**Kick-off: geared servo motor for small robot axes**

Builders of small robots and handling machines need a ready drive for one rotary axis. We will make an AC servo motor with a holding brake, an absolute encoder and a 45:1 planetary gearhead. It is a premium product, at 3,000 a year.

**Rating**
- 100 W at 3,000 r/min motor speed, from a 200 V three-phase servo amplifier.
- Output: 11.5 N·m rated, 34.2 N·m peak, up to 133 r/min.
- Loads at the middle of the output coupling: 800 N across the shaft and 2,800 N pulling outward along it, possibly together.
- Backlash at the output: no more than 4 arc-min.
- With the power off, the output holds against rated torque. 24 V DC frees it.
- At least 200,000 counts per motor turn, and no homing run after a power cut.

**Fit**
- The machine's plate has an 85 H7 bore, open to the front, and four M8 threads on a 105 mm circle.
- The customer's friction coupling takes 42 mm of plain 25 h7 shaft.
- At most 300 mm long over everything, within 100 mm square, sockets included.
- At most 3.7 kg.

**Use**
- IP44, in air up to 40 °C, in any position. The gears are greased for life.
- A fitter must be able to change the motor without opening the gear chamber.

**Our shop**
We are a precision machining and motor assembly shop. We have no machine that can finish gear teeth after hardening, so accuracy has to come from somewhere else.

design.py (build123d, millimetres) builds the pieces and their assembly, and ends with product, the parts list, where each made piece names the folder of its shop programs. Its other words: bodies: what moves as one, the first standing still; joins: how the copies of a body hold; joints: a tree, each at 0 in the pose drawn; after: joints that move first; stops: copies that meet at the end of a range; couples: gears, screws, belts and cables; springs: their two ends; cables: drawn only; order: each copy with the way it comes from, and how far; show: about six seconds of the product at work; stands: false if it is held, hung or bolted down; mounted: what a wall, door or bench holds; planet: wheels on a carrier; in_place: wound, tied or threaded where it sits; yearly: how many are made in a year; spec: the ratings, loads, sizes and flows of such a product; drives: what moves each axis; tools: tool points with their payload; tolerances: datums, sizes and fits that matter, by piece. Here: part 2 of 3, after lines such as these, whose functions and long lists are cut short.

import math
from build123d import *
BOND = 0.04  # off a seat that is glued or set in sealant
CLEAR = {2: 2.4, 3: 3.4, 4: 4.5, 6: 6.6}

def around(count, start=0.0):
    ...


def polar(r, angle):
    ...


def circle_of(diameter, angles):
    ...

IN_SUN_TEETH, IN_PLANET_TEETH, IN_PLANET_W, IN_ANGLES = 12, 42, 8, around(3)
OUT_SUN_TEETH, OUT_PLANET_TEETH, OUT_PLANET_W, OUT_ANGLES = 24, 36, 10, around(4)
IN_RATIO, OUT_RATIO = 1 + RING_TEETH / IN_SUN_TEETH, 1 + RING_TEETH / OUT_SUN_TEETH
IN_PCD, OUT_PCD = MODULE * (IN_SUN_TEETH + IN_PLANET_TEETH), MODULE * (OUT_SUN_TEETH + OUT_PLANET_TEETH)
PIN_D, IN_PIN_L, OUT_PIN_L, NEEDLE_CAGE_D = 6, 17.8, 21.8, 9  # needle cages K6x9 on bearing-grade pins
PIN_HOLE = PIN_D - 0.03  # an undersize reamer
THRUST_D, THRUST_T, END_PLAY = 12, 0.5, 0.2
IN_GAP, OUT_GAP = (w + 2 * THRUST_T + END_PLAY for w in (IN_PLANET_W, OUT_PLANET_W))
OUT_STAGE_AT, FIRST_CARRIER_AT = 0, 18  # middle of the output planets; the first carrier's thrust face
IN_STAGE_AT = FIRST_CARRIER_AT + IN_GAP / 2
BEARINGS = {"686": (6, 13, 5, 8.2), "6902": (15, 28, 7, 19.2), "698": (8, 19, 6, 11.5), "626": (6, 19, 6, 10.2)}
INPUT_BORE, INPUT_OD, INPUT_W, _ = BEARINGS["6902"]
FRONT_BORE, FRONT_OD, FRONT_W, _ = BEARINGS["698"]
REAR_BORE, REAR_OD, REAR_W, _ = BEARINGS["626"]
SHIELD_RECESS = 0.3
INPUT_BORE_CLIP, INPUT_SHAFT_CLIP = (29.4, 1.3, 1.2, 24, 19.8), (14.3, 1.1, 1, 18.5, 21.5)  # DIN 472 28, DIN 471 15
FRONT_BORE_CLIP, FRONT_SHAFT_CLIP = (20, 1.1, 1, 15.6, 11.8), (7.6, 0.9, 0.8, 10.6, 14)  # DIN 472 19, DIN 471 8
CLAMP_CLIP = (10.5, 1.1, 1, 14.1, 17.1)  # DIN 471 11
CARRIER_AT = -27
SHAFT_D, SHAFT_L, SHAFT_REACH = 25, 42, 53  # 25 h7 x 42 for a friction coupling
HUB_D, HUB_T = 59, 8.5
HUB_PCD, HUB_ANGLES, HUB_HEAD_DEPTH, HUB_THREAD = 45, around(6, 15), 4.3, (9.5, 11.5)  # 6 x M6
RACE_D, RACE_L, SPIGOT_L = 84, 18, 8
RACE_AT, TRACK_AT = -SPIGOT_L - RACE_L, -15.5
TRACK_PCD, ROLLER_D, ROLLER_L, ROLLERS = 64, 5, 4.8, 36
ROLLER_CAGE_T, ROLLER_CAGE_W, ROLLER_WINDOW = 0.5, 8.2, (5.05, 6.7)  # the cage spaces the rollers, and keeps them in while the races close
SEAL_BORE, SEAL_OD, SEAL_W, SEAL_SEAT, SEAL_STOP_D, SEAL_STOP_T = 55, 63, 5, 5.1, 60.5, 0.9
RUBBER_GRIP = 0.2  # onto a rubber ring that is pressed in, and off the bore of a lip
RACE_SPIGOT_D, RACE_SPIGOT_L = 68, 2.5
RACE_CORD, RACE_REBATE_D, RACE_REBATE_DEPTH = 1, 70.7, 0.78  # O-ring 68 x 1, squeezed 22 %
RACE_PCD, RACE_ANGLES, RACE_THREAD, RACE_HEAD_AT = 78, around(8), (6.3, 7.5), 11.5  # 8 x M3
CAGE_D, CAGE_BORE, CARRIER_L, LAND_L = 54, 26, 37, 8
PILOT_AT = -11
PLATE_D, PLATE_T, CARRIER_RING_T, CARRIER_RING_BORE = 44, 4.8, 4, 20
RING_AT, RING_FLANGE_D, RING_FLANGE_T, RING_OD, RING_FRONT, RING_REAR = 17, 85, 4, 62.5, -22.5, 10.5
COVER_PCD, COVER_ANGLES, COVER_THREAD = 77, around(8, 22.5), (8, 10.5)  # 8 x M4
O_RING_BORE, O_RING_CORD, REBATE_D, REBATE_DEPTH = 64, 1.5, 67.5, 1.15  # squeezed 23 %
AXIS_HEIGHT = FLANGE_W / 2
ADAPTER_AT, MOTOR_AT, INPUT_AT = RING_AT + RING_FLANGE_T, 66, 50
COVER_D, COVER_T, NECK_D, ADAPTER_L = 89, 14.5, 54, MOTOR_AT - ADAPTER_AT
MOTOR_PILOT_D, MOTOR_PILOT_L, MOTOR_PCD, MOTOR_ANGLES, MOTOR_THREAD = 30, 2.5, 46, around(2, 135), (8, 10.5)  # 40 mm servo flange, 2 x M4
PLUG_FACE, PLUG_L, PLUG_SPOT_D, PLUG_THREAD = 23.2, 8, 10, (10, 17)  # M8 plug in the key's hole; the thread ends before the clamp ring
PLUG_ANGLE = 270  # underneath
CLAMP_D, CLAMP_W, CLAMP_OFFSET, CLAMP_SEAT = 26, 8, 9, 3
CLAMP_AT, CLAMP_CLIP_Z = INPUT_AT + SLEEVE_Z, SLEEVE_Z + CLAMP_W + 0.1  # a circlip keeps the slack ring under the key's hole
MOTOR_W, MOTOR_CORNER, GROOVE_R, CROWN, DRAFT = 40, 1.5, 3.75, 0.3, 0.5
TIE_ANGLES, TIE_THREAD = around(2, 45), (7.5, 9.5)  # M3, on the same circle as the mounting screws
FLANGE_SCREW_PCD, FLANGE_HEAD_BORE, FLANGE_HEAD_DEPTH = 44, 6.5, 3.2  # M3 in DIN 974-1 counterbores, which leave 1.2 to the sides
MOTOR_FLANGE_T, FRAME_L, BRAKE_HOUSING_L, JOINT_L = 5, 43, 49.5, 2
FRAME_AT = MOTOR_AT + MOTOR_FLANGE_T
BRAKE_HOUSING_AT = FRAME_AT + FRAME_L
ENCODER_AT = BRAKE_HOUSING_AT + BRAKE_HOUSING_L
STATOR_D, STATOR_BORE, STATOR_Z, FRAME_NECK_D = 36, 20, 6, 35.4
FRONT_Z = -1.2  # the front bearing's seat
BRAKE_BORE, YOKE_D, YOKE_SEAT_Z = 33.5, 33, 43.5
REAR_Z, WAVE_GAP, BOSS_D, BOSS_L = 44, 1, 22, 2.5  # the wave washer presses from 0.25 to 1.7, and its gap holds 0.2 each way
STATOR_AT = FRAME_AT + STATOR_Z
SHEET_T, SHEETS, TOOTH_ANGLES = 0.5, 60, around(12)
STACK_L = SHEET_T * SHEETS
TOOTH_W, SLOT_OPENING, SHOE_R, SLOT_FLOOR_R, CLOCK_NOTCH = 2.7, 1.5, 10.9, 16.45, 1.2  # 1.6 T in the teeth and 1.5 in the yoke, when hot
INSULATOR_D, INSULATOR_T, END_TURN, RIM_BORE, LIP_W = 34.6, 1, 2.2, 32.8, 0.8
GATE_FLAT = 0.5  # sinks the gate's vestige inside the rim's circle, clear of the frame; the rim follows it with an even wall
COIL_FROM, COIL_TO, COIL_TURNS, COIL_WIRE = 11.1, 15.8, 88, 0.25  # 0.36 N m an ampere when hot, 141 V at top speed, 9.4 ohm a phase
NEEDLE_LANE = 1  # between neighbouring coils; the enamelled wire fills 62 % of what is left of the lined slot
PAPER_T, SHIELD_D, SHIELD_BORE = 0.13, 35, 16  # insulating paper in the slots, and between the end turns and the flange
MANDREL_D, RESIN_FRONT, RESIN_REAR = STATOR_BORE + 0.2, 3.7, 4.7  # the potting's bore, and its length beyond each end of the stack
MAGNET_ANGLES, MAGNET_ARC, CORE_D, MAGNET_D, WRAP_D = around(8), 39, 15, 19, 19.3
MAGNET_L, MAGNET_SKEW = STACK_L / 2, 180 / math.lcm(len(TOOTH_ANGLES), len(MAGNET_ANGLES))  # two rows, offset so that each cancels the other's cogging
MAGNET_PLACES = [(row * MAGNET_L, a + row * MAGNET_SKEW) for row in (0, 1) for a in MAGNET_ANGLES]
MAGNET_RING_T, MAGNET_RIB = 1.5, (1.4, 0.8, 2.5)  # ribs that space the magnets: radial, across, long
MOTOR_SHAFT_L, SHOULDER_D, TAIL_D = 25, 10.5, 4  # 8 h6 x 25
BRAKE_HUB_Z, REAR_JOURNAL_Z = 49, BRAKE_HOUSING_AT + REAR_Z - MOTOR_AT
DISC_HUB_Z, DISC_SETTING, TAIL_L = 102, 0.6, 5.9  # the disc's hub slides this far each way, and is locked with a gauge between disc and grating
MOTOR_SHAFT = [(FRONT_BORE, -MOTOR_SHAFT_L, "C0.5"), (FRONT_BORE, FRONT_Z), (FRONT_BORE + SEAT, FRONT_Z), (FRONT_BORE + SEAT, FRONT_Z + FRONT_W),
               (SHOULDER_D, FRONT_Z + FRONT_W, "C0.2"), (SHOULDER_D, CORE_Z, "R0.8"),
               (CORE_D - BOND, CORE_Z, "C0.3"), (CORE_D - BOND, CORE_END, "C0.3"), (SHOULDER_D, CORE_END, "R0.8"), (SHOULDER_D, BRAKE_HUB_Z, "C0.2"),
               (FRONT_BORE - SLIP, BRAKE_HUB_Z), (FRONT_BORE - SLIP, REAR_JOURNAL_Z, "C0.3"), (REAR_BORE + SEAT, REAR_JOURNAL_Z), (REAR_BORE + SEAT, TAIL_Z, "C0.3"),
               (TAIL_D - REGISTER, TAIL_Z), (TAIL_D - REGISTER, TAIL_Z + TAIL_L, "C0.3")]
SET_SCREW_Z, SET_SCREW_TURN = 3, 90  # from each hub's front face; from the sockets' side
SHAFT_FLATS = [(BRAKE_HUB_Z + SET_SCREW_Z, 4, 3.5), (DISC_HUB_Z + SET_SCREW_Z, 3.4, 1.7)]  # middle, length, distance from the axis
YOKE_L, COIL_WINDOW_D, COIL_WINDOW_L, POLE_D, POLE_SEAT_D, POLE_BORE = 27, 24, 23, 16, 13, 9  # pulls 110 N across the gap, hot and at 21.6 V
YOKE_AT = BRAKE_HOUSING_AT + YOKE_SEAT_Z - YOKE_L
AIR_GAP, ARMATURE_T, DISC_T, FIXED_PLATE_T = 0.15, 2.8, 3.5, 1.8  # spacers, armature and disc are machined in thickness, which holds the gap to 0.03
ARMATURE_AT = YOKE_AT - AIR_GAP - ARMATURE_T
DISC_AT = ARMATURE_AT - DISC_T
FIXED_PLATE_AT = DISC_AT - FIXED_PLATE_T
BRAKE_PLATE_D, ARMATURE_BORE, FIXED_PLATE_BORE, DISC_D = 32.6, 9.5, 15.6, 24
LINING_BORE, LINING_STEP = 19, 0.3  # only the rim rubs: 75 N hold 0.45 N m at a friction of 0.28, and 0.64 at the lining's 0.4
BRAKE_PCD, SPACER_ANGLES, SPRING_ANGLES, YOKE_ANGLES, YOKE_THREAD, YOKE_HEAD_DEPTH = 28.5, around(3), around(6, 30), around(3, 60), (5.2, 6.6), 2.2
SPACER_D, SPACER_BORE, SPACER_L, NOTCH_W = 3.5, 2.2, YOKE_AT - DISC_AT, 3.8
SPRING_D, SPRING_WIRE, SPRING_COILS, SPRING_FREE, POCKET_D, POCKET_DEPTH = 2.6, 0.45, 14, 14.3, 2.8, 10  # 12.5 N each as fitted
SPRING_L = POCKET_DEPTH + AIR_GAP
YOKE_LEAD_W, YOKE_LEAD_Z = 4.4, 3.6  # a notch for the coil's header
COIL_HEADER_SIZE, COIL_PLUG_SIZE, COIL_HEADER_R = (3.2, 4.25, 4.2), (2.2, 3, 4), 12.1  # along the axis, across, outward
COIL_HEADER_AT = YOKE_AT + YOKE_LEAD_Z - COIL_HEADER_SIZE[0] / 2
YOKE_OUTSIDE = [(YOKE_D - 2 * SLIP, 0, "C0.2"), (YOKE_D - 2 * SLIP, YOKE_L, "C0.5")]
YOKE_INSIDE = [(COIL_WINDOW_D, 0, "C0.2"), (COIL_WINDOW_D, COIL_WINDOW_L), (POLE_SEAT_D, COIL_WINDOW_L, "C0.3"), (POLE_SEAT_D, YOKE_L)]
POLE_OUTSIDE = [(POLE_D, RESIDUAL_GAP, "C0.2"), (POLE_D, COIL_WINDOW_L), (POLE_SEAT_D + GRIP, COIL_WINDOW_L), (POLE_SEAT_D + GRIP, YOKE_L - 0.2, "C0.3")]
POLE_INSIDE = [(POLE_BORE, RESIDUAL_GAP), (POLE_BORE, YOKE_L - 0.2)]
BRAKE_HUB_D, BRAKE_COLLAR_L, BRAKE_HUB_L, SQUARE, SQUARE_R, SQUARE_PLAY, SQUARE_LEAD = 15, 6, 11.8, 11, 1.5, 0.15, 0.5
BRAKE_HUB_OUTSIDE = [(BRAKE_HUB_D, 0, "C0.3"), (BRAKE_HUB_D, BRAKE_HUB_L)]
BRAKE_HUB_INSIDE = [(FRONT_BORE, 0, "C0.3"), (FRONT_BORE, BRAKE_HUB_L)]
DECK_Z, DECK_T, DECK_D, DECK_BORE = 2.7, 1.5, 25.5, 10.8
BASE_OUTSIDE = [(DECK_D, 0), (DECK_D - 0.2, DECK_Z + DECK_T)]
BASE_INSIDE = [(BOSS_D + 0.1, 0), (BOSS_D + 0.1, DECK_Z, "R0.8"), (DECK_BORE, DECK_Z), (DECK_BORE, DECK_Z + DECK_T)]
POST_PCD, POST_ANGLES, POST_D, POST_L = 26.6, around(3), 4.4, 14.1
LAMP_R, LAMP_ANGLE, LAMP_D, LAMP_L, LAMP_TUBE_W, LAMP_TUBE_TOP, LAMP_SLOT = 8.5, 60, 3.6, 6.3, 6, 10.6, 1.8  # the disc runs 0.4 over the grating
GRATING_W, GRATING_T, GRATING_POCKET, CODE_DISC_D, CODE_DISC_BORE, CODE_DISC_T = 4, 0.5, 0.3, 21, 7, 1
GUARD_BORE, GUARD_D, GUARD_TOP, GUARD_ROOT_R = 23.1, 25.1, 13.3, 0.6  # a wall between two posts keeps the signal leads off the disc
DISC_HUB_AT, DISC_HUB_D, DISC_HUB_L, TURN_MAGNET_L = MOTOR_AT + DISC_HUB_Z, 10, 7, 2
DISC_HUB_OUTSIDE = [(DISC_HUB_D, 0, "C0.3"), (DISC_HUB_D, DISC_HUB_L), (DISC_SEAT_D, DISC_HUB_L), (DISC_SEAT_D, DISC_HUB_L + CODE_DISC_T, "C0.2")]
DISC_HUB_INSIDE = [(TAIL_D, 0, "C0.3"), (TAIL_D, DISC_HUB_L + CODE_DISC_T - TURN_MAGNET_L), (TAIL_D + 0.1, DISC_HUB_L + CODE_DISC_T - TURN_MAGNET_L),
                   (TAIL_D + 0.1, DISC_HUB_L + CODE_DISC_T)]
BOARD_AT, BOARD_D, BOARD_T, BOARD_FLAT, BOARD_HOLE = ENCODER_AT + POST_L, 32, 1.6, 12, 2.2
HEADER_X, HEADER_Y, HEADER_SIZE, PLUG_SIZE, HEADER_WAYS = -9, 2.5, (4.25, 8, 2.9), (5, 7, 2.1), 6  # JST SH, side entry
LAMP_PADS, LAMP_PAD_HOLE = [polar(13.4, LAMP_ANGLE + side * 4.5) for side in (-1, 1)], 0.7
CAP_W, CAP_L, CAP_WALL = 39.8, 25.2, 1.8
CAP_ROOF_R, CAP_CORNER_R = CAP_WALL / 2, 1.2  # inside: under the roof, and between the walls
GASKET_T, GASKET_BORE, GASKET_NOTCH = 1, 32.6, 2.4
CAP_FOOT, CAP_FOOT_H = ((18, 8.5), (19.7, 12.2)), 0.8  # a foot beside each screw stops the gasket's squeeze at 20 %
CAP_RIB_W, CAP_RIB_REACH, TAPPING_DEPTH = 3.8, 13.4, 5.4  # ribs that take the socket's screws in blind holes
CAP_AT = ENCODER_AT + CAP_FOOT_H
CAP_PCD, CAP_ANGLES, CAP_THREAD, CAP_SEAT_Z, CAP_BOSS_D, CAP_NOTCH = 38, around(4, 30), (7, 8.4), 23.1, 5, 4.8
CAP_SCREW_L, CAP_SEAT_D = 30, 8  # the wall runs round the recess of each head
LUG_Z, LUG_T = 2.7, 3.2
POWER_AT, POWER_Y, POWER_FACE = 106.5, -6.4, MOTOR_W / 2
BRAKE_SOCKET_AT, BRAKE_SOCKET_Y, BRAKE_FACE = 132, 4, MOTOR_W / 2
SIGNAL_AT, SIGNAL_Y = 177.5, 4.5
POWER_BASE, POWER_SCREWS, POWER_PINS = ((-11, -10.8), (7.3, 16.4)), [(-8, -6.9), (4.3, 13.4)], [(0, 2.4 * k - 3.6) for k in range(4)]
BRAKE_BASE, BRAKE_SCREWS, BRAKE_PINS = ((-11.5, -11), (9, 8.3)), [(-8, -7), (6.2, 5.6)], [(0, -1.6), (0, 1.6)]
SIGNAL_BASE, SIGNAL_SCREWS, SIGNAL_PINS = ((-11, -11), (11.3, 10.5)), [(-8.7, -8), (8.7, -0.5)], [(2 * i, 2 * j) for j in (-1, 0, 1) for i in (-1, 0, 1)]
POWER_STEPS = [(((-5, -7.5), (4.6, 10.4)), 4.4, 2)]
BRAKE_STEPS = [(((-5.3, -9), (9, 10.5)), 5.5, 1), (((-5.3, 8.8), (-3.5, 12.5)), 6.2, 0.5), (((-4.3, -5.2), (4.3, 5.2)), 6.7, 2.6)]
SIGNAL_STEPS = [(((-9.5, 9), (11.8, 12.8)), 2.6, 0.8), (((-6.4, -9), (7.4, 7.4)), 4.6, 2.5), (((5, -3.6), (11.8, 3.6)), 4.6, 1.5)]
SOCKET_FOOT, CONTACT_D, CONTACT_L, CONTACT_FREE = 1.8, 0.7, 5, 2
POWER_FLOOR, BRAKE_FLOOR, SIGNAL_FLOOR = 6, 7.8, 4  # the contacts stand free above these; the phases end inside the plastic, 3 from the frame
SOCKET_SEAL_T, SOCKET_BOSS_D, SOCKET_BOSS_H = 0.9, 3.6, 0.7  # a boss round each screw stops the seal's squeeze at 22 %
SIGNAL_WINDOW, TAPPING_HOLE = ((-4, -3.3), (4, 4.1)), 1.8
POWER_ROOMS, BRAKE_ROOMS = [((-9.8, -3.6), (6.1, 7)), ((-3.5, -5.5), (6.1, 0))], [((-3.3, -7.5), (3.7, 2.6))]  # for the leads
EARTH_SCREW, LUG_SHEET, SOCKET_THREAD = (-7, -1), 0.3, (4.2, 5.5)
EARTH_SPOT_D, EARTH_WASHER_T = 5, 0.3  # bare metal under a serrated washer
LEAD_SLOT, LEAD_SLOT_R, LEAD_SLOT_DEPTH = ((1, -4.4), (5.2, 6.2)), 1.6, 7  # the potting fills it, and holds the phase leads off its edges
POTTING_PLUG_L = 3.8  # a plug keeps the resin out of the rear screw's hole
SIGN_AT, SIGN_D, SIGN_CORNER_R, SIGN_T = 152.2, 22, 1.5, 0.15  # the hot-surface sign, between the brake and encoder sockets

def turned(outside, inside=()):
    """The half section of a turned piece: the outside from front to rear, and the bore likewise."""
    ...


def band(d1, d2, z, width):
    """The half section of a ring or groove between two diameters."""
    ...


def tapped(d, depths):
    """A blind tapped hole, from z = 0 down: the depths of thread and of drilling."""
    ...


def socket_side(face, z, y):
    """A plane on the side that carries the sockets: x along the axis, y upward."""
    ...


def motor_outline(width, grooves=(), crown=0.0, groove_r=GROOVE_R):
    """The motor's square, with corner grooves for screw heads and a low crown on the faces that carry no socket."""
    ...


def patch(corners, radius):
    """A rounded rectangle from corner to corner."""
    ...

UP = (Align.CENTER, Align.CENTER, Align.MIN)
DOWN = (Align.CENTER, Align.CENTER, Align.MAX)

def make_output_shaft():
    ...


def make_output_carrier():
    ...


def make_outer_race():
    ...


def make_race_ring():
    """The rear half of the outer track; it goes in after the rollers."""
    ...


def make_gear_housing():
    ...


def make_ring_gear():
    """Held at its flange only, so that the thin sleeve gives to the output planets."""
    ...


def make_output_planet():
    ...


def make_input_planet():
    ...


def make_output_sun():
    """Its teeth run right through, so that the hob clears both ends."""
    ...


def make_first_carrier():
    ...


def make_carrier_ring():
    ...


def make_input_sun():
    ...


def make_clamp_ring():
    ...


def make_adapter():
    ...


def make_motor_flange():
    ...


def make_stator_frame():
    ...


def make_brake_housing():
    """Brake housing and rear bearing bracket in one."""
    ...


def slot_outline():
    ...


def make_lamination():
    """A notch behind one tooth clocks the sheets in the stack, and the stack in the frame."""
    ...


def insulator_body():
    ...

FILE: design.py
def make_stator_insulator():
    """Covers one end of the stack; its rim and the lips on the teeth hold the end turns. The flat lies on the stack's notch."""
    with BuildPart() as insulator:
        add(insulator_body())
        with Locations((INSULATOR_D / 2 - GATE_FLAT, 0, 0)):
            Box(INSULATOR_D, INSULATOR_D, INSULATOR_D, align=(Align.MIN, Align.CENTER, Align.CENTER), mode=Mode.SUBTRACT)
    return insulator.part


def make_slot_liner():
    """Lines one slot, through the stack and both insulators, up to the tips of the shoes."""
    with BuildPart() as liner:
        with BuildSketch():
            add(slot_outline())
            add(offset(slot_outline(), -PAPER_T, mode=Mode.PRIVATE), mode=Mode.SUBTRACT)
            Rectangle(2 * SHOE_R - 0.56, STATOR_D, mode=Mode.SUBTRACT)
        extrude(amount=STACK_L / 2 + INSULATOR_T, both=True)
    return liner.part


def make_stator_coil():
    """The turns on one tooth, over the slot liners; the tooth points along x."""
    half = math.pi / len(TOOTH_ANGLES)
    with BuildPart() as coil:
        for r in (COIL_FROM, COIL_TO):
            with BuildSketch(Plane.YZ.offset(r)):
                RectangleRounded(2 * r * math.tan(half) - NEEDLE_LANE / math.cos(half), STACK_L + 2 * (INSULATOR_T + END_TURN), END_TURN)
        loft()
        Box(STATOR_D, TOOTH_W + 2 * PAPER_T + 0.04, STACK_L + 2 * INSULATOR_T, mode=Mode.SUBTRACT)
    return coil.part


def make_potting():
    """Resin cast in the frame round a mandrel: it shuts in the end turns and links, parts the phases, and closes each slot."""
    coil, insulator, slots = make_stator_coil(), insulator_body(), len(TOOTH_ANGLES)
    side = socket_side(POWER_FACE, POWER_AT - STATOR_AT, POWER_Y)
    with BuildPart() as resin:
        revolve(band(MANDREL_D, FRAME_NECK_D, -RESIN_FRONT, RESIN_FRONT), Axis.Z)
        revolve(band(MANDREL_D, STATOR_D, STACK_L, RESIN_REAR), Axis.Z)
        extrude(side * patch(LEAD_SLOT, LEAD_SLOT_R), -LEAD_SLOT_DEPTH)
        with Locations(side.location * Pos(*POWER_SCREWS[1])):
            Cylinder(2 / 2, POTTING_PLUG_L, align=DOWN, mode=Mode.SUBTRACT)
        revolve(band(STATOR_BORE, INSULATOR_D, -INSULATOR_T, STACK_L + 2 * INSULATOR_T), Axis.Z, mode=Mode.SUBTRACT)
        with Locations(Rot(180, 0, 0), Pos(0, 0, STACK_L)):
            add(insulator, mode=Mode.SUBTRACT)
        with Locations((0, 0, STACK_L / 2)):
            with PolarLocations(0, slots):
                add(coil, mode=Mode.SUBTRACT)
            with PolarLocations(MANDREL_D / 2 + 0.05, slots, 180 / slots):
                for width, depth in ((NEEDLE_LANE - 0.04, RIM_BORE / 2 - MANDREL_D / 2 - 0.25), (SLOT_OPENING, 0.45)):
                    Box(depth, width, STACK_L + 2 * INSULATOR_T + 1, align=(Align.MIN, Align.CENTER, Align.CENTER))
    return resin.part


def make_motor_shaft():
    with BuildPart() as shaft:
        revolve(turned(MOTOR_SHAFT), Axis.Z)
        revolve(band(FRONT_SHAFT_CLIP[0], SHOULDER_D, FRONT_Z - FRONT_SHAFT_CLIP[1], FRONT_SHAFT_CLIP[1]), Axis.Z, mode=Mode.SUBTRACT)
        for z, length, depth in SHAFT_FLATS:
            with Locations((-depth, 0, z)):
                Box(2, SHOULDER_D, length, align=(Align.MAX, Align.CENTER, Align.CENTER), mode=Mode.SUBTRACT)
    return shaft.part


def make_rotor_magnet():
    with BuildPart() as magnet:
        revolve(band(CORE_D, MAGNET_D, 0, MAGNET_L).rotate(Axis.Z, -MAGNET_ARC / 2), Axis.Z, MAGNET_ARC)
    return magnet.part


def make_magnet_ring():
    """One at each end of the magnets: its ribs set the pitch of one row, and its back takes the balancing putty."""
    with BuildPart() as ring:
        revolve(band(CORE_D, MAGNET_D, -MAGNET_RING_T, MAGNET_RING_T), Axis.Z)
        with PolarLocations(MAGNET_D / 2 - 0.05, len(MAGNET_ANGLES), 180 / len(MAGNET_ANGLES)):
            Box(*MAGNET_RIB, align=(Align.MAX, Align.CENTER, Align.MIN))
    return ring.part


# ================================================================ brake
def make_brake_yoke():
    with BuildPart() as yoke:
        revolve(turned(YOKE_OUTSIDE, YOKE_INSIDE), Axis.Z)
        with Locations(*circle_of(BRAKE_PCD, SPRING_ANGLES)):
            Cylinder(POCKET_D / 2, POCKET_DEPTH, align=UP, mode=Mode.SUBTRACT)
        with Locations(*[Pos(x, y) * Rot(180, 0, 0) for x, y in circle_of(BRAKE_PCD, SPACER_ANGLES)], *[Pos(x, y, YOKE_L) for x, y in circle_of(BRAKE_PCD, YOKE_ANGLES)]):
            add(tapped(2, YOKE_THREAD), mode=Mode.SUBTRACT)
        with Locations((-YOKE_D / 2, 0, 0)):
            Box(YOKE_D - COIL_WINDOW_D + 2, YOKE_LEAD_W, YOKE_LEAD_Z, align=UP, mode=Mode.SUBTRACT)
    return yoke.part


def make_brake_pole():
    with BuildPart() as pole:
        revolve(turned(POLE_OUTSIDE, POLE_INSIDE), Axis.Z)
    return pole.part


def notched_plate(bore, notch_w, thickness):
    with BuildPart() as plate:
        with BuildSketch():
            Circle(BRAKE_PLATE_D / 2)
            Circle(bore / 2, mode=Mode.SUBTRACT)
            with PolarLocations(BRAKE_PCD / 2 + notch_w / 2, len(SPACER_ANGLES)):
                SlotCenterToCenter(notch_w, notch_w, mode=Mode.SUBTRACT)
        extrude(amount=thickness)
    return plate.part


def make_brake_armature():
    """Slides on the spacers, which take its half of the braking torque."""
    return notched_plate(ARMATURE_BORE, NOTCH_W, ARMATURE_T)


def make_brake_plate():
    return notched_plate(FIXED_PLATE_BORE, SPACER_BORE, FIXED_PLATE_T)


def make_friction_disc():
    with BuildPart() as disc:
        with BuildSketch():
            Circle(DISC_D / 2)
            RectangleRounded(SQUARE + SQUARE_PLAY, SQUARE + SQUARE_PLAY, SQUARE_R, mode=Mode.SUBTRACT)
        extrude(amount=DISC_T)
        with Locations((0, 0, 0), (0, 0, DISC_T)):
            Cylinder(LINING_BORE / 2, 2 * LINING_STEP, mode=Mode.SUBTRACT)
    return disc.part


def make_brake_hub():
    with BuildPart() as hub:
        revolve(turned(BRAKE_HUB_OUTSIDE, BRAKE_HUB_INSIDE), Axis.Z)
        with BuildSketch(Plane.XY.offset(BRAKE_COLLAR_L)):
            Circle(BRAKE_HUB_D)
            RectangleRounded(SQUARE, SQUARE, SQUARE_R, mode=Mode.SUBTRACT)
        extrude(amount=BRAKE_HUB_L, mode=Mode.SUBTRACT)
        chamfer(hub.faces().sort_by(Axis.Z)[-1].outer_wire().edges(), SQUARE_LEAD)
        with Locations(socket_side(0, SET_SCREW_Z, 0)):
            Cylinder(3 / 2, BRAKE_HUB_D, align=UP, mode=Mode.SUBTRACT)
    return hub.part


def tube(outside, bore, length):
    with BuildPart() as part:
        revolve(band(bore, outside, 0, length), Axis.Z)
    return part.part


def make_brake_spacer():
    return tube(SPACER_D, SPACER_BORE, SPACER_L)


def make_brake_spring():
    return tube(SPRING_D, SPRING_D - 2 * SPRING_WIRE, SPRING_L)


# ================================================================ encoder
def cored(wide, narrow, length):
    """A moulded hole, from z = 0 up."""
    with BuildPart() as hole:
        Cone(wide / 2, narrow / 2, length, align=UP)
    return hole.part


def post_hole():
    return cored(CLEAR[2] + 0.1, CLEAR[2] - 0.2, POST_L)


def cap_screw_hole():
    return cored(CLEAR[2] + 0.2, CLEAR[2] - 0.2, CAP_SEAT_Z)


def make_encoder_base():
    """Sits on the bearing boss, and carries the lamp, the grating in its pocket, the guard and three posts for the board."""
    deck_top = DECK_Z + DECK_T
    with BuildPart() as base:
        revolve(turned(BASE_OUTSIDE, BASE_INSIDE), Axis.Z)
        toe = GUARD_BORE - 3 * GUARD_ROOT_R
        guard = turned([(GUARD_D, DECK_Z), (GUARD_D - 0.2, GUARD_TOP)],
                       [(toe, DECK_Z), (toe, deck_top), (GUARD_BORE, deck_top, f"R{GUARD_ROOT_R}"), (GUARD_BORE + 0.17, GUARD_TOP)])
        revolve(guard.rotate(Axis.Z, POST_ANGLES[1]), Axis.Z, POST_ANGLES[2] - POST_ANGLES[1])
        with Locations(*circle_of(POST_PCD, POST_ANGLES)):
            Cone(POST_D / 2, POST_D / 2 - 0.15, POST_L, align=UP)
            add(post_hole(), mode=Mode.SUBTRACT)
        lamp, rim = Rot(0, 0, LAMP_ANGLE) * Pos(LAMP_R, 0, deck_top), LAMP_TUBE_TOP + GRATING_POCKET - deck_top
        with BuildSketch(lamp):
            RectangleRounded(LAMP_TUBE_W, LAMP_TUBE_W, 1)
        extrude(amount=rim, taper=DRAFT)
        with Locations(lamp):
            Cone(LAMP_D / 2 + 0.03, LAMP_D / 2 + 0.1, LAMP_TUBE_TOP - deck_top, align=UP, mode=Mode.SUBTRACT)
            with Locations((0, 0, rim)):
                Box(GRATING_W + BOND, GRATING_W + BOND, GRATING_POCKET, align=DOWN, mode=Mode.SUBTRACT)
            with Locations((LAMP_D / 2 + 0.4, 0, 0)):
                Wedge(2.4, rim, LAMP_SLOT, 0, -0.07, 2.4, LAMP_SLOT + 0.07, rotation=(90, 0, 0),
                      align=(Align.CENTER, Align.MIN, Align.CENTER), mode=Mode.SUBTRACT)
    return base.part


def make_disc_hub():
    with BuildPart() as hub:
        revolve(turned(DISC_HUB_OUTSIDE, DISC_HUB_INSIDE), Axis.Z)
        with Locations(socket_side(0, SET_SCREW_Z, 0)):
            Cylinder(2 / 2, DISC_HUB_D, align=UP, mode=Mode.SUBTRACT)
    return hub.part


def make_encoder_board():
    with BuildPart() as board:
        with BuildSketch():
            Circle(BOARD_D / 2)
            with Locations((-BOARD_FLAT - BOARD_D / 2, 0)):
                Rectangle(BOARD_D, BOARD_D, mode=Mode.SUBTRACT)
            with Locations(*circle_of(POST_PCD, POST_ANGLES)):
                Circle(BOARD_HOLE / 2, mode=Mode.SUBTRACT)
            with Locations(*LAMP_PADS):
                Circle(LAMP_PAD_HOLE / 2, mode=Mode.SUBTRACT)
        extrude(amount=BOARD_T)
    return board.part


def cap_outline():
    return motor_outline(CAP_W, MOTOR_ANGLES + TIE_ANGLES, CROWN, GROOVE_R - 0.1)


def cap_room(boss_d):
    """The room in the encoder cover: an even wall with bosses for its screws."""
    with BuildSketch() as room:
        add(motor_outline(CAP_W - 2 * CAP_WALL, MOTOR_ANGLES + TIE_ANGLES, 0, GROOVE_R + CAP_WALL - 0.1))
        for a in CAP_ANGLES:
            add(cap_notch(a, boss_d), mode=Mode.SUBTRACT)
        edges = room.face().outer_wire().order_edges()
        corners = [b @ 0 for a, b in zip(edges, [*edges[1:], edges[0]]) if (a % 1).get_angle(b % 0) > 5]
        fillet([room.vertices().sort_by_distance(corner)[0] for corner in corners], CAP_CORNER_R)
    return room.sketch


def cap_notch(angle, width):
    """A recess round one of the cover's screws, open to the nearest face and corner."""
    x, y = polar(CAP_PCD / 2, angle)
    with BuildSketch() as notch:
        with Locations((x + math.copysign(10 - width / 2, x), y + math.copysign(10 - width / 2, y))):
            RectangleRounded(20, 20, width / 2)
    return notch.sketch


def cap_core(boss_d, height):
    """That room with its draft, rounded under the roof."""
    with BuildPart() as core:
        extrude(cap_room(boss_d), height)
        draft(core.faces().sort_by(Axis.Z)[1:-1], Plane.XY, DRAFT)
        fillet(core.faces().sort_by(Axis.Z)[-1].edges(), CAP_ROOF_R)
    return core.part


def cap_hollow():
    with BuildPart() as hollow:
        add(cap_core(CAP_SEAT_D, CAP_L - CAP_WALL))
        add(cap_core(CAP_BOSS_D, CAP_SEAT_Z - CAP_WALL))
        for z, y in SIGNAL_SCREWS:
            with BuildSketch(Plane.XY.offset(SIGNAL_AT - CAP_AT + z - 2.2)):
                with Locations((-CAP_RIB_REACH - 4, SIGNAL_Y + y)):
                    RectangleRounded(8, CAP_RIB_W, 1)
            extrude(amount=CAP_L, taper=-DRAFT, mode=Mode.SUBTRACT)
    return hollow.part


def cap_skin():
    with BuildPart() as skin:
        extrude(cap_outline(), CAP_L, taper=DRAFT)
        lugs = motor_outline(CAP_W - 0.2, MOTOR_ANGLES, 0, GROOVE_R + 0.2)  # they shield the heads of the long screws
        extrude(Pos(0, 0, LUG_Z) * lugs, LUG_T, taper=DRAFT)
        for a in CAP_ANGLES:
            extrude(Pos(0, 0, CAP_SEAT_Z) * cap_notch(a, CAP_NOTCH), CAP_L, taper=-DRAFT, mode=Mode.SUBTRACT)
            extrude(Rot(0, 0, a - CAP_ANGLES[0]) * patch(CAP_FOOT, 0.4), -CAP_FOOT_H)
    return skin.part


def cap_side_openings():
    """The socket's window and screw holes, which a side core forms."""
    with BuildPart() as openings:
        with BuildSketch(cap_side().offset(1)):
            add(patch(SIGNAL_WINDOW, 1))
            with Locations(*SIGNAL_SCREWS):
                Circle(TAPPING_HOLE / 2 + 0.03)
        extrude(amount=-1 - TAPPING_DEPTH, taper=DRAFT)
    return openings.part


def cap_side():
    lean = math.radians(DRAFT)
    z = SIGNAL_AT - CAP_AT
    return Plane((z * math.tan(lean) - CAP_W / 2, SIGNAL_Y, z), x_dir=(math.sin(lean), 0, math.cos(lean)), z_dir=(-math.cos(lean), 0, math.sin(lean)))


def make_encoder_cover():
    with BuildPart() as cover:
        add(cap_skin())
        add(cap_hollow(), mode=Mode.SUBTRACT)
        add(cap_side_openings(), mode=Mode.SUBTRACT)
        with Locations(*circle_of(CAP_PCD, CAP_ANGLES)):
            add(cap_screw_hole(), mode=Mode.SUBTRACT)
    return cover.part


def make_cover_gasket():
    """At its free thickness; it passes inside the cover's screws."""
    with BuildPart() as gasket:
        with BuildSketch():
            add(motor_outline(CAP_W - 0.5, MOTOR_ANGLES + TIE_ANGLES, 0, GROOVE_R + 0.2))
            Circle(GASKET_BORE / 2, mode=Mode.SUBTRACT)
            for a in CAP_ANGLES:
                add(cap_notch(a, GASKET_NOTCH), mode=Mode.SUBTRACT)
        extrude(amount=GASKET_T)
    return gasket.part


# ================================================================ bought parts
def cap_screw(d, length, head_d, head_h, key):
    with BuildPart() as screw:
        revolve(turned([(d, -length, f"C{0.12 * d}"), (d, 0), (head_d, 0), (head_d, head_h, f"C{0.1 * d}")]), Axis.Z)
        with BuildSketch(Plane.XY.offset(head_h)):
            RegularPolygon(key / 2, 6, major_radius=False)
        extrude(amount=-0.55 * head_h, mode=Mode.SUBTRACT)
    return screw.part


def iso4762(d, length):
    head_d, key = {2: (3.8, 1.5), 3: (5.5, 2.5), 4: (7, 3)}[d]
    return cap_screw(d, length, head_d, d, key)


def pan_screw(d, length, head_d=4, head_h=1.6):
    with BuildPart() as screw:
        revolve(turned([(d, -length, "C0.2"), (d, 0), (head_d, 0), (head_d, head_h, "R0.9")]), Axis.Z)
        with Locations((0, 0, head_h), Pos(0, 0, head_h) * Rot(0, 0, 90)):
            Box(d, 0.45, 0.9, align=DOWN, mode=Mode.SUBTRACT)
    return screw.part


def set_screw(d, length, key):
    with BuildPart() as screw:
        revolve(turned([(d, -length, f"C{0.12 * d}"), (d, 0)]), Axis.Z)
        with BuildSketch():
            RegularPolygon(key / 2, 6, major_radius=False)
        extrude(amount=-0.39 * length, mode=Mode.SUBTRACT)
    return screw.part


def rod(d, length, edge):
    with BuildPart() as part:
        revolve(turned([(d, 0, edge), (d, length, edge)]), Axis.Z)
    return part.part


def inner_ring(number):
    bore, _, width, outside = BEARINGS[number]
    with BuildPart() as ring:
        revolve(turned([(outside, 0), (outside, width)], [(bore, 0, "C0.3"), (bore, width, "C0.3")]), Axis.Z)
    return ring.part


def outer_ring(number):
    """With the balls and their shields, which stand back from the faces."""
    bore, outside, width, inner = BEARINGS[number]
    land, front, rear = outside - (inner - bore), SHIELD_RECESS, width - SHIELD_RECESS
    with BuildPart() as ring:
        revolve(turned([(outside, 0, "C0.3"), (outside, width, "C0.3")],
                       [(land, 0), (land, front), (inner + 0.5, front), (inner + 0.5, rear), (land, rear), (land, width)]), Axis.Z)
    return ring.part


def circlip(groove, _, thickness, edge, lugs, gap=25):
    lug_d = abs(lugs - groove) / 2 - 0.8
    middle = (lugs + math.copysign(lug_d, groove - lugs)) / 2
    inset = math.degrees(lug_d / 2 / middle) - 4
    with BuildPart() as clip:
        revolve(band(groove, edge, 0, thickness), Axis.Z, 360 - gap)
        with Locations(*[polar(middle, a) for a in (inset, 360 - gap - inset)]):
            Cylinder(lug_d / 2, thickness, align=UP)
            Hole(lug_d / 4)
    return clip.part


def make_roller():
    with BuildPart() as roller:
        revolve(turned([(ROLLER_D, -ROLLER_L / 2, "C0.25"), (ROLLER_D, ROLLER_L / 2, "C0.25")]), Axis.Z)
    return roller.part


def make_roller_cage():
    """A thin ring with a window for each roller; it passes over the carrier's land."""
    with BuildPart() as cage:
        revolve(band(TRACK_PCD - ROLLER_CAGE_T, TRACK_PCD + ROLLER_CAGE_T, -ROLLER_CAGE_W / 2, ROLLER_CAGE_W), Axis.Z)
        with PolarLocations(TRACK_PCD / 2, ROLLERS):
            Box(ROLLER_D, *ROLLER_WINDOW, mode=Mode.SUBTRACT)
    return cage.part

def needle_cage(width):
    return tube(NEEDLE_CAGE_D, PIN_D, width - 0.2)


def make_lip_seal():
    lip = SEAL_BORE - RUBBER_GRIP
    with BuildPart() as seal:
        revolve(turned([(SEAL_OD + RUBBER_GRIP, 0, "C0.3"), (SEAL_OD + RUBBER_GRIP, SEAL_W, "C0.4")],
                       [(SEAL_BORE + 1, 0), (SEAL_BORE + 1, 2.4), (lip, 3.6), (lip, 4), (SEAL_BORE + 1.2, 4.7), (SEAL_BORE + 3, 4.7),
                        (SEAL_BORE + 3, 1.4), (SEAL_OD - 3, 1.4), (SEAL_OD - 3, SEAL_W)]), Axis.Z)
    return seal.part


def o_ring(bore, cord):
    with BuildPart() as ring:
        Torus((bore + cord) / 2, cord / 2)
    return ring.part


def make_wave_washer():
    height, sheet = WAVE_GAP + 0.2, 0.25
    with BuildPart() as washer:
        with BuildSketch(Plane.XZ):
            with BuildLine():
                for lift in (0, sheet):
                    ThreePointArc((-REAR_OD / 2, lift), (0, height - sheet + lift), (REAR_OD / 2, lift))
                for x in (-REAR_OD / 2, REAR_OD / 2):
                    Line((x, 0), (x, sheet))
            make_face()
        extrude(amount=REAR_OD, both=True)
        revolve(band(REAR_OD - 4.5, REAR_OD - 0.4, -1, 3), Axis.Z, mode=Mode.INTERSECT)
    return washer.part


def make_lamp():
    with BuildPart() as lamp:
        revolve(turned([(LAMP_D, 0), (LAMP_D, LAMP_L, "R1.6")]), Axis.Z)
    return lamp.part


def make_grating():
    with BuildPart() as glass:
        Box(GRATING_W, GRATING_W, GRATING_T, align=UP)
    return glass.part


def make_board_header():
    with BuildPart() as header:
        Box(*HEADER_SIZE, align=UP)
        with Locations((-1.5, 0, 0.4)):
            Box(*PLUG_SIZE, align=UP, mode=Mode.SUBTRACT)
    return header.part


def make_board_plug():
    with BuildPart() as plug:
        Box(PLUG_SIZE[0], PLUG_SIZE[1] + 0.04, PLUG_SIZE[2], align=UP)
    return plug.part


def make_coil_header():
    """It takes the brake coil's two ends; z points outward."""
    with BuildPart() as header:
        Box(*COIL_HEADER_SIZE, align=UP)
        with Locations((0, 0, 1)):
            Box(*COIL_PLUG_SIZE, align=UP, mode=Mode.SUBTRACT)
    return header.part


def make_coil_plug():
    with BuildPart() as plug:
        Box(COIL_PLUG_SIZE[0], COIL_PLUG_SIZE[1] + 0.04, COIL_PLUG_SIZE[2], align=UP)
    return plug.part


def socket_seal(base, screws, openings):
    with BuildPart() as seal:
        with BuildSketch():
            add(patch(base, 1.5))
            for corners in openings:
                add(patch(corners, 0.8), mode=Mode.SUBTRACT)
            with Locations(*screws):
                Circle(SOCKET_BOSS_D / 2, mode=Mode.SUBTRACT)
        extrude(amount=SOCKET_SEAL_T)
    return seal.part


def make_contact():
    """A crimp pin, snapped into its socket from behind and held by its collar."""
    tail, collar = CONTACT_FREE - CONTACT_L, CONTACT_D + 0.4
    with BuildPart() as pin:
        revolve(turned([(CONTACT_D, tail), (CONTACT_D, -1.3), (collar, -1.3), (collar, -0.8), (CONTACT_D, -0.8), (CONTACT_D, CONTACT_FREE, "C0.15")]), Axis.Z)
    return pin.part


def socket(base, height, steps, nose, top, radius, screws, pins, pin_floor, rooms=(), room_h=0.0):
    """A flanged socket on its seal: a base with steps, a keyed nose, and room for the leads beneath."""
    with BuildPart() as body:
        for corners, level, r in ((base, height, 1.5), *steps):
            extrude(Pos(0, 0, SOCKET_BOSS_H) * patch(corners, r), level - SOCKET_BOSS_H)
        with Locations(*screws):
            Cylinder(SOCKET_BOSS_D / 2, SOCKET_BOSS_H, align=UP)
        with BuildSketch(Plane.XY.offset(height)):
            RectangleRounded(*nose, radius)
        extrude(amount=top - height)
        with BuildSketch(Plane.XY.offset(top)):
            RectangleRounded(nose[0] - 2, nose[1] - 2, radius - 0.8)
            with Locations((nose[0] / 2 - 1, nose[1] / 4)):
                Rectangle(1.4, 1, mode=Mode.SUBTRACT)
        extrude(amount=pin_floor - top, mode=Mode.SUBTRACT)
        for corners in rooms:
            extrude(patch(corners, 0.8), room_h, mode=Mode.SUBTRACT)
        with Locations(*[(x, y, SOCKET_FOOT) for x, y in screws]):
            Hole(CLEAR[2] / 2)
            Cylinder(2.2, top, align=UP, mode=Mode.SUBTRACT)
        with Locations(*[(x, y, pin_floor) for x, y in pins]):
            add(make_contact(), mode=Mode.SUBTRACT)
            Cylinder(CONTACT_D / 2, pin_floor, align=DOWN, mode=Mode.SUBTRACT)
    return body.part


def make_power_socket():
    return socket(POWER_BASE, 3.2, POWER_STEPS, (7, 13), 8.5, 1.5, POWER_SCREWS, POWER_PINS, POWER_FLOOR, POWER_ROOMS, 2.3)


def make_brake_socket():
    return socket(BRAKE_BASE, 2.6, BRAKE_STEPS, (7, 8.6), 10.5, 1.8, BRAKE_SCREWS, BRAKE_PINS, BRAKE_FLOOR, BRAKE_ROOMS, 4.4)


def make_encoder_socket():
    return socket(SIGNAL_BASE, SOCKET_FOOT, SIGNAL_STEPS, (12.6, 12), 6.5, 2.5, SIGNAL_SCREWS, SIGNAL_PINS, SIGNAL_FLOOR)


def make_earth_lug():
    with BuildPart() as lug:
        with BuildSketch():
            Circle(2.1)
            Rectangle(4.2, 1.4, align=(Align.MIN, Align.CENTER))
            Circle(1.1, mode=Mode.SUBTRACT)
        extrude(amount=LUG_SHEET)
    return lug.part


def make_hot_sign():
    """A warning triangle, point up; its print is left out."""
    with BuildPart() as sign:
        with BuildSketch() as outline:
            Polygon(*circle_of(SIGN_D, around(3, 90)), align=None)
            fillet(outline.vertices(), SIGN_CORNER_R)
        extrude(amount=SIGN_T)
    return sign.part


# ================================================================ assembly
AXIS = Location(Plane((0, 0, AXIS_HEIGHT), x_dir=(0, 1, 0), z_dir=(1, 0, 0)))
FLIP = Rot(180, 0, 0)


def at(station, pcd=0.0, angle=0.0):
    return AXIS * Rot(0, 0, angle) * Pos(pcd / 2, 0, station)


POWER = AXIS * Location(socket_side(POWER_FACE, POWER_AT, POWER_Y))
BRAKE = AXIS * Location(socket_side(BRAKE_FACE, BRAKE_SOCKET_AT, BRAKE_SOCKET_Y))
SIGNAL = at(CAP_AT) * Location(cap_side())
HEADER = at(BOARD_AT + BOARD_T) * Pos(HEADER_X, HEADER_Y)
COIL_HEADER = AXIS * Location(socket_side(COIL_HEADER_R, COIL_HEADER_AT, 0))

if __name__ == "__main__":
    roller, sheet, coil, magnet, insulator = make_roller(), make_lamination(), make_stator_coil(), make_rotor_magnet(), make_stator_insulator()
    out_planet, in_planet, joint_ring, liner = make_output_planet(), make_input_planet(), o_ring(O_RING_BORE, O_RING_CORD), make_slot_liner()
    out_cage, in_cage, thrust = needle_cage(OUT_PLANET_W), needle_cage(IN_PLANET_W), tube(THRUST_D, PIN_D + 0.1, THRUST_T)
    out_pin, in_pin, contact = rod(PIN_D, OUT_PIN_L, "C0.5"), rod(PIN_D, IN_PIN_L, "C0.5"), make_contact()
    hub_screw, race_screw, cover_screw, motor_screw = cap_screw(6, 12, 10, 4, 4), iso4762(3, 25), iso4762(4, 25), iso4762(4, 12)
    flange_screw, tie_screw, spacer_screw, yoke_screw, board_screw = iso4762(3, 8), iso4762(3, 55), iso4762(2, 12), iso4762(2, 8), iso4762(2, 20)
    cap_screw_long, socket_screw, tapping_screw = pan_screw(2, CAP_SCREW_L), pan_screw(2, 5), pan_screw(2.2, 6.5, 4.2, 1.8)
    lock_washer, spacer, spring = tube(7, 4.1, 1), make_brake_spacer(), make_brake_spring()
    stages = [(OUT_STAGE_AT, OUT_GAP, OUT_PCD, OUT_ANGLES), (IN_STAGE_AT, IN_GAP, IN_PCD, IN_ANGLES)]
    front_at, rear_at, clamp_axis = MOTOR_AT + FRONT_Z, BRAKE_HOUSING_AT + REAR_Z, at(CLAMP_AT + CLAMP_W / 2, 0, PLUG_ANGLE) * Pos(0, CLAMP_OFFSET) * Rot(0, 90, 0)
    lamp_at, shaft_at, magnet_ring = at(ENCODER_AT, 2 * LAMP_R, LAMP_ANGLE), at(MOTOR_AT, 0, SET_SCREW_TURN), make_magnet_ring()

    assembly = Compound(children=[
        at(0) * make_gear_housing(),  # Gear housing-1
        at(CARRIER_AT) * make_output_shaft(),  # Output shaft-1
        *[at(CARRIER_AT - HUB_T + HUB_HEAD_DEPTH, HUB_PCD, a) * FLIP * hub_screw for a in HUB_ANGLES],  # Hub screw
        at(CARRIER_AT) * make_output_carrier(),  # Output carrier-1
        at(RACE_AT) * make_outer_race(),  # Cross roller outer race-1
        at(TRACK_AT) * make_race_ring(),  # Cross roller race ring-1
        *[at(TRACK_AT, TRACK_PCD, a) * Rot(0, 45 * (-1) ** k, 0) * roller for k, a in enumerate(around(ROLLERS))],  # Bearing roller
        at(TRACK_AT) * make_roller_cage(),  # Roller cage-1
        at(RACE_AT + SEAL_SEAT - SEAL_W) * make_lip_seal(),  # Output seal-1
        at(-SPIGOT_L - RACE_REBATE_DEPTH / 2) * o_ring(RACE_SPIGOT_D, RACE_CORD),  # Race O-ring-1
        *[at(RACE_HEAD_AT, RACE_PCD, a) * race_screw for a in RACE_ANGLES],  # Race screw
        at(RING_AT) * make_ring_gear(),  # Ring gear-1
        *[at(z) * joint_ring for z in (RING_AT - REBATE_DEPTH / 2, ADAPTER_AT + REBATE_DEPTH / 2)],  # O-ring
        *[at(OUT_STAGE_AT, OUT_PCD, a) * Rot(0, 0, 180 / OUT_PLANET_TEETH) * out_planet for a in OUT_ANGLES],  # Output planet
        *[at(OUT_STAGE_AT - OUT_PLANET_W / 2 + 0.1, OUT_PCD, a) * out_cage for a in OUT_ANGLES],  # Output needle bearing
        *[at(CARRIER_AT + CARRIER_L - OUT_PIN_L, OUT_PCD, a) * out_pin for a in OUT_ANGLES],  # Output planet pin
        *[at(z + end, pcd, a) * thrust for z, gap, pcd, angles in stages for end in (-gap / 2, gap / 2 - THRUST_T) for a in angles],  # Thrust washer
        at(PILOT_AT) * outer_ring("686"),  # Pilot bearing outer-1
        at(PILOT_AT) * inner_ring("686"),  # Pilot bearing inner-1
        at(FIRST_CARRIER_AT) * make_output_sun(),  # Output sun-1
        at(FIRST_CARRIER_AT) * make_first_carrier(),  # First carrier-1
        *[at(IN_STAGE_AT, IN_PCD, a) * Rot(0, 0, 180 / IN_PLANET_TEETH) * in_planet for a in IN_ANGLES],  # Input planet
        *[at(IN_STAGE_AT - IN_PLANET_W / 2 + 0.1, IN_PCD, a) * in_cage for a in IN_ANGLES],  # Input needle bearing
        *[at(FIRST_CARRIER_AT - PLATE_T, IN_PCD, a) * in_pin for a in IN_ANGLES],  # Input planet pin
        at(FIRST_CARRIER_AT + IN_GAP) * make_carrier_ring(),  # Carrier ring-1
        at(ADAPTER_AT) * make_adapter(),  # Adapter-1
        *[at(ADAPTER_AT + COVER_T, COVER_PCD, a) * cover_screw for a in COVER_ANGLES],  # Adapter screw
        at(INPUT_AT - INPUT_W) * outer_ring("6902"),  # Input bearing outer-1
        at(INPUT_AT - INPUT_W) * inner_ring("6902"),  # Input bearing inner-1
        at(INPUT_AT - INPUT_W - INPUT_BORE_CLIP[2]) * circlip(*INPUT_BORE_CLIP),  # Adapter circlip-1
        at(INPUT_AT) * circlip(*INPUT_SHAFT_CLIP),  # Sun circlip-1
        at(INPUT_AT, 0, PLUG_ANGLE) * make_input_sun(),  # Input sun-1
        at(CLAMP_AT, 0, PLUG_ANGLE) * make_clamp_ring(),  # Clamp ring-1
        clamp_axis * Pos(0, 0, CLAMP_SEAT) * iso4762(3, 10),  # Clamp screw-1
        at(INPUT_AT + CLAMP_CLIP_Z) * circlip(*CLAMP_CLIP),  # Clamp circlip-1
        clamp_axis * Pos(0, 0, PLUG_FACE) * set_screw(8, PLUG_L, 4),  # Access plug-1
        at(MOTOR_AT) * make_motor_flange(),  # Motor flange-1
        *[at(FRAME_AT, MOTOR_PCD, a) * lock_washer for a in MOTOR_ANGLES],  # Lock washer
        *[at(FRAME_AT + 1, MOTOR_PCD, a) * motor_screw for a in MOTOR_ANGLES],  # Motor screw
        *[at(MOTOR_AT + FLANGE_HEAD_DEPTH, FLANGE_SCREW_PCD, a) * FLIP * flange_screw for a in TIE_ANGLES],  # Flange screw
        at(front_at) * outer_ring("698"),  # Front bearing outer-1
        at(front_at) * inner_ring("698"),  # Front bearing inner-1
        at(front_at + FRONT_W) * circlip(*FRONT_BORE_CLIP),  # Flange circlip-1
        at(front_at - FRONT_SHAFT_CLIP[2]) * circlip(*FRONT_SHAFT_CLIP),  # Shaft circlip-1
        at(FRAME_AT + JOINT_L) * tube(SHIELD_D, SHIELD_BORE, PAPER_T),  # Winding shield-1
        at(FRAME_AT) * make_stator_frame(),  # Stator frame-1
        *[at(STATOR_AT + k * SHEET_T) * sheet for k in range(SHEETS)],  # Stator lamination
        *[place * insulator for place in (at(STATOR_AT) * FLIP, at(STATOR_AT + STACK_L))],  # Stator insulator
        *[at(STATOR_AT + STACK_L / 2, 0, a + 180 / len(TOOTH_ANGLES)) * liner for a in TOOTH_ANGLES],  # Slot liner
        *[at(STATOR_AT + STACK_L / 2, 0, a) * coil for a in TOOTH_ANGLES],  # Stator coil
        at(STATOR_AT) * make_potting(),  # Stator potting-1
        shaft_at * make_motor_shaft(),  # Rotor shaft-1
        *[at(STATOR_AT + z, 0, a) * magnet for z, a in MAGNET_PLACES],  # Rotor magnet
        *[place * magnet_ring for place in (at(STATOR_AT), at(STATOR_AT + STACK_L, 0, MAGNET_SKEW) * FLIP)],  # Magnet ring
        at(STATOR_AT) * tube(WRAP_D, MAGNET_D, STACK_L),  # Rotor wrap-1
        at(BRAKE_HOUSING_AT) * make_brake_housing(),  # Brake housing-1
        *[at(ENCODER_AT, MOTOR_PCD, a) * tie_screw for a in TIE_ANGLES],  # Tie screw
        at(rear_at) * outer_ring("626"),  # Rear bearing outer-1
        at(rear_at) * inner_ring("626"),  # Rear bearing inner-1
        at(rear_at + REAR_W - 0.2) * make_wave_washer(),  # Wave washer-1
        at(YOKE_AT) * make_brake_yoke(),  # Brake yoke-1
        at(YOKE_AT) * make_brake_pole(),  # Brake pole-1
        at(YOKE_AT + 1) * tube(COIL_WINDOW_D - 0.4, POLE_D + 0.2, COIL_WINDOW_L - 1),  # Brake coil-1
        COIL_HEADER * make_coil_header(),  # Brake coil header-1
        COIL_HEADER * Pos(0, 0, 1) * make_coil_plug(),  # Brake coil plug-1
        *[at(YOKE_AT - AIR_GAP, BRAKE_PCD, a) * spring for a in SPRING_ANGLES],  # Brake spring
        at(ARMATURE_AT) * make_brake_armature(),  # Brake armature-1
        at(DISC_AT) * make_friction_disc(),  # Friction disc-1
        at(FIXED_PLATE_AT) * make_brake_plate(),  # Brake plate-1
        *[at(DISC_AT, BRAKE_PCD, a) * spacer for a in SPACER_ANGLES],  # Brake spacer
        *[at(FIXED_PLATE_AT, BRAKE_PCD, a) * FLIP * spacer_screw for a in SPACER_ANGLES],  # Spacer screw
        *[at(ENCODER_AT - YOKE_HEAD_DEPTH, BRAKE_PCD, a) * yoke_screw for a in YOKE_ANGLES],  # Yoke screw
        shaft_at * Pos(0, 0, BRAKE_HUB_Z) * make_brake_hub(),  # Brake hub-1
        shaft_at * Location(socket_side(SHAFT_FLATS[0][2] + 4, SHAFT_FLATS[0][0], 0)) * set_screw(3, 4, 1.5),  # Brake hub screw-1
        at(ENCODER_AT) * make_encoder_base(),  # Encoder base-1
        lamp_at * Pos(0, 0, DECK_Z + DECK_T) * make_lamp(),  # Encoder lamp-1
        lamp_at * Pos(0, 0, LAMP_TUBE_TOP) * make_grating(),  # Encoder grating-1
        shaft_at * Pos(0, 0, DISC_HUB_Z) * make_disc_hub(),  # Disc hub-1
        shaft_at * Location(socket_side(SHAFT_FLATS[1][2] + 3, SHAFT_FLATS[1][0], 0)) * set_screw(2, 3, 0.9),  # Disc hub screw-1
        at(DISC_HUB_AT + DISC_HUB_L) * tube(CODE_DISC_D, CODE_DISC_BORE, CODE_DISC_T),  # Encoder disc-1
        at(DISC_HUB_AT + DISC_HUB_L + CODE_DISC_T - TURN_MAGNET_L) * rod(TAIL_D, TURN_MAGNET_L, "C0.15"),  # Turn magnet-1
        at(BOARD_AT) * make_encoder_board(),  # Encoder board-1
        HEADER * make_board_header(),  # Board header-1
        HEADER * Pos(-1.5, 0, 0.4) * make_board_plug(),  # Board plug-1
        *[at(BOARD_AT + BOARD_T, POST_PCD, a) * board_screw for a in POST_ANGLES],  # Board screw
        at(ENCODER_AT) * make_cover_gasket(),  # Cover gasket-1
        at(CAP_AT) * make_encoder_cover(),  # Encoder cover-1
        *[at(CAP_AT + CAP_SEAT_Z, CAP_PCD, a) * cap_screw_long for a in CAP_ANGLES],  # Cover screw
        POWER * make_power_socket(),  # Power socket-1
        BRAKE * make_brake_socket(),  # Brake socket-1
        SIGNAL * make_encoder_socket(),  # Encoder socket-1
        *[POWER * Pos(x, y, POWER_FLOOR) * contact for x, y in POWER_PINS],  # Power contact
        *[BRAKE * Pos(x, y, BRAKE_FLOOR) * contact for x, y in BRAKE_PINS],  # Brake contact
        *[SIGNAL * Pos(x, y, SIGNAL_FLOOR) * contact for x, y in SIGNAL_PINS],  # Encoder contact
        POWER * socket_seal(POWER_BASE, POWER_SCREWS, POWER_ROOMS),  # Power socket seal-1
        BRAKE * socket_seal(BRAKE_BASE, BRAKE_SCREWS, BRAKE_ROOMS),  # Brake socket seal-1
        SIGNAL * socket_seal(SIGNAL_BASE, SIGNAL_SCREWS, [SIGNAL_WINDOW]),  # Encoder socket seal-1
        *[place * Pos(x, y, SOCKET_FOOT) * socket_screw for place, screws in ((POWER, POWER_SCREWS), (BRAKE, BRAKE_SCREWS)) for x, y in screws],  # Socket screw
        *[SIGNAL * Pos(x, y, SOCKET_FOOT) * tapping_screw for x, y in SIGNAL_SCREWS],  # Encoder socket screw
        POWER * Pos(*EARTH_SCREW, -EARTH_WASHER_T) * tube(4.5, 2.2, EARTH_WASHER_T),  # Earth lock washer-1
        POWER * Pos(*EARTH_SCREW) * make_earth_lug(),  # Earth lug-1
        POWER * Pos(*EARTH_SCREW, LUG_SHEET) * pan_screw(2, 3),  # Earth screw-1
        AXIS * Location(socket_side(BRAKE_FACE, SIGN_AT, 0)) * make_hot_sign(),  # Hot surface sign-1
    ])


# ================================================================ product
def copies(name, first, last=None):
    """Copies 1 to first of a piece, or first to last."""
    return [f"{name}-{k}" for k in (range(first, last + 1) if last else range(1, first + 1))]


def point(place, x=0.0, y=0.0, z=0.0):
    return [round(v, 3) for v in (place * Pos(x, y, z)).position]


def heading(place, x, y, z):
    return [round(b - a, 3) for a, b in zip(point(place), point(place, x, y, z))]


def made(folder, material, finish, **more):
    return {"folder": folder, "material": material, "finish": finish, **more}


def bought(name, material, finish, **more):
    return {"bought": name, "material": material, "finish": finish, **more}


def hinge(name, on, place):
    return {"name": name, "type": "hinge", "on": on, "moves": name, "at": point(place), "axis": REARWARD}


def put(names, way, travel):
    return {"put": [names] if isinstance(names, str) else names, "from": way, "travel": travel}


def group(name, *steps):
    return {"group": name, "steps": list(steps)}


def outward(angle):
    return heading(AXIS, *polar(1, angle), 0)


def toleranced(seat, *fits, faces=(), more=()):
    """The face that a piece seats on, its fits as (diameter, z, grade[, position]), and faces as (x, z, plus or minus); the first fit is its register."""
    rounds = [{"at": [d / 2, 0, z], "size": grade, **({"position": zone[0]} if zone else {})} for d, z, grade, *zone in fits]
    return {"general": "ISO 2768-mK", "datums": [seat, [fits[0][0] / 2, 0, fits[0][1]]],
            "features": [*rounds, *[{"at": [x, 0, z], "place": band} for x, z, band in faces], *more]}


def thickness(x, size, band):
    """A flat piece whose two faces lie this far apart, plus or minus."""
    return {"general": "ISO 2768-mK", "datums": [[x, 0, 0]], "features": [{"at": [x, 0, round(size, 3)], "place": band}]}


def pin_holes(pcd, angles, z):
    return [{"at": [round(x, 3), round(y, 3), z], "d": PIN_HOLE, "size": [0, 0.02], "position": 0.015} for x, y in circle_of(pcd, angles)]


def wire(d, colour, *stops):
    return {"d": d, "finish": colour + " plastic", "through": [["housing", point(place, *p), heading(place, *way)] for place, p, way in stops]}


REARWARD, FORWARD, SIDE = [1, 0, 0], [-1, 0, 0], outward(180)
KEY_WAY = outward(180 + SET_SCREW_TURN)
OUTS, INS = len(OUT_ANGLES), len(IN_ANGLES)
SCREW_BLACK = "blackened steel"
LAMINATIONS, COILS, MAGNETS = copies("Stator lamination", SHEETS), copies("Stator coil", len(TOOTH_ANGLES)), copies("Rotor magnet", len(MAGNET_PLACES))
LINERS = copies("Slot liner", len(TOOTH_ANGLES))
SOCKETS = {"Power": ("servo power socket, 4 pins, 250 V 3 A, IP65", POWER_PINS), "Brake": ("servo brake socket, 2 pins, 24 V 3 A, IP65", BRAKE_PINS),
           "Encoder": ("encoder signal socket, 9 pins, 5 V 1 A, IP65", SIGNAL_PINS)}
EFFICIENCY, MOTOR_RATED, MOTOR_PEAK, MOTOR_RPM = 0.8, 0.32, 0.95, 6000
RATIO = IN_RATIO * OUT_RATIO
RATED_TORQUE, PEAK_TORQUE = (round(torque * RATIO * EFFICIENCY, 1) for torque in (MOTOR_RATED, MOTOR_PEAK))
LOAD_POINT = point(at(CARRIER_AT - SHAFT_REACH + SHAFT_L / 2))
WINDING_END = STATOR_AT + STACK_L + INSULATOR_T + END_TURN
PHASE_R, PHASE_COLOURS, FIRST_COILS = (12, 13.2, 14.4), ("red", "white", "black"), (210, 180, 150)


def phase_lead(pin, r, angle, colour):
    """From a pin of the power socket, through the frame's slot, onto the first coil of its phase."""
    y = POWER_PINS[pin][1]
    end = polar(r, angle)
    over = (-15.4, (POWER_Y + y + end[1]) / 2, WINDING_END + 0.8)
    return wire(0.7, colour, (POWER, (0, y, POWER_FLOOR + CONTACT_FREE - CONTACT_L), (0, 0, -1)), (POWER, (2.1, y, 0.8), (1, 0, -0.4)), (POWER, (4.2, y, -2), (0, 0, -1)),
                *([(AXIS, over, (0.4, 1, 0))] if angle <= 180 else []),
                (AXIS, (*end, WINDING_END + 0.2), (end[0] - over[0], end[1] - over[1], -1)))


def link(r, start, sweep):
    """Magnet wire from one coil over its neighbours to the next."""
    steps = [(0, 0.1, 0.3), (0.5, 0.9, 0), (1, 0.1, -0.3)]
    return wire(0.4, "copper-coloured", *[(at(WINDING_END, 2 * r, start + f * sweep), (0, 0, lift), (0, 1, climb)) for f, lift, climb in steps])
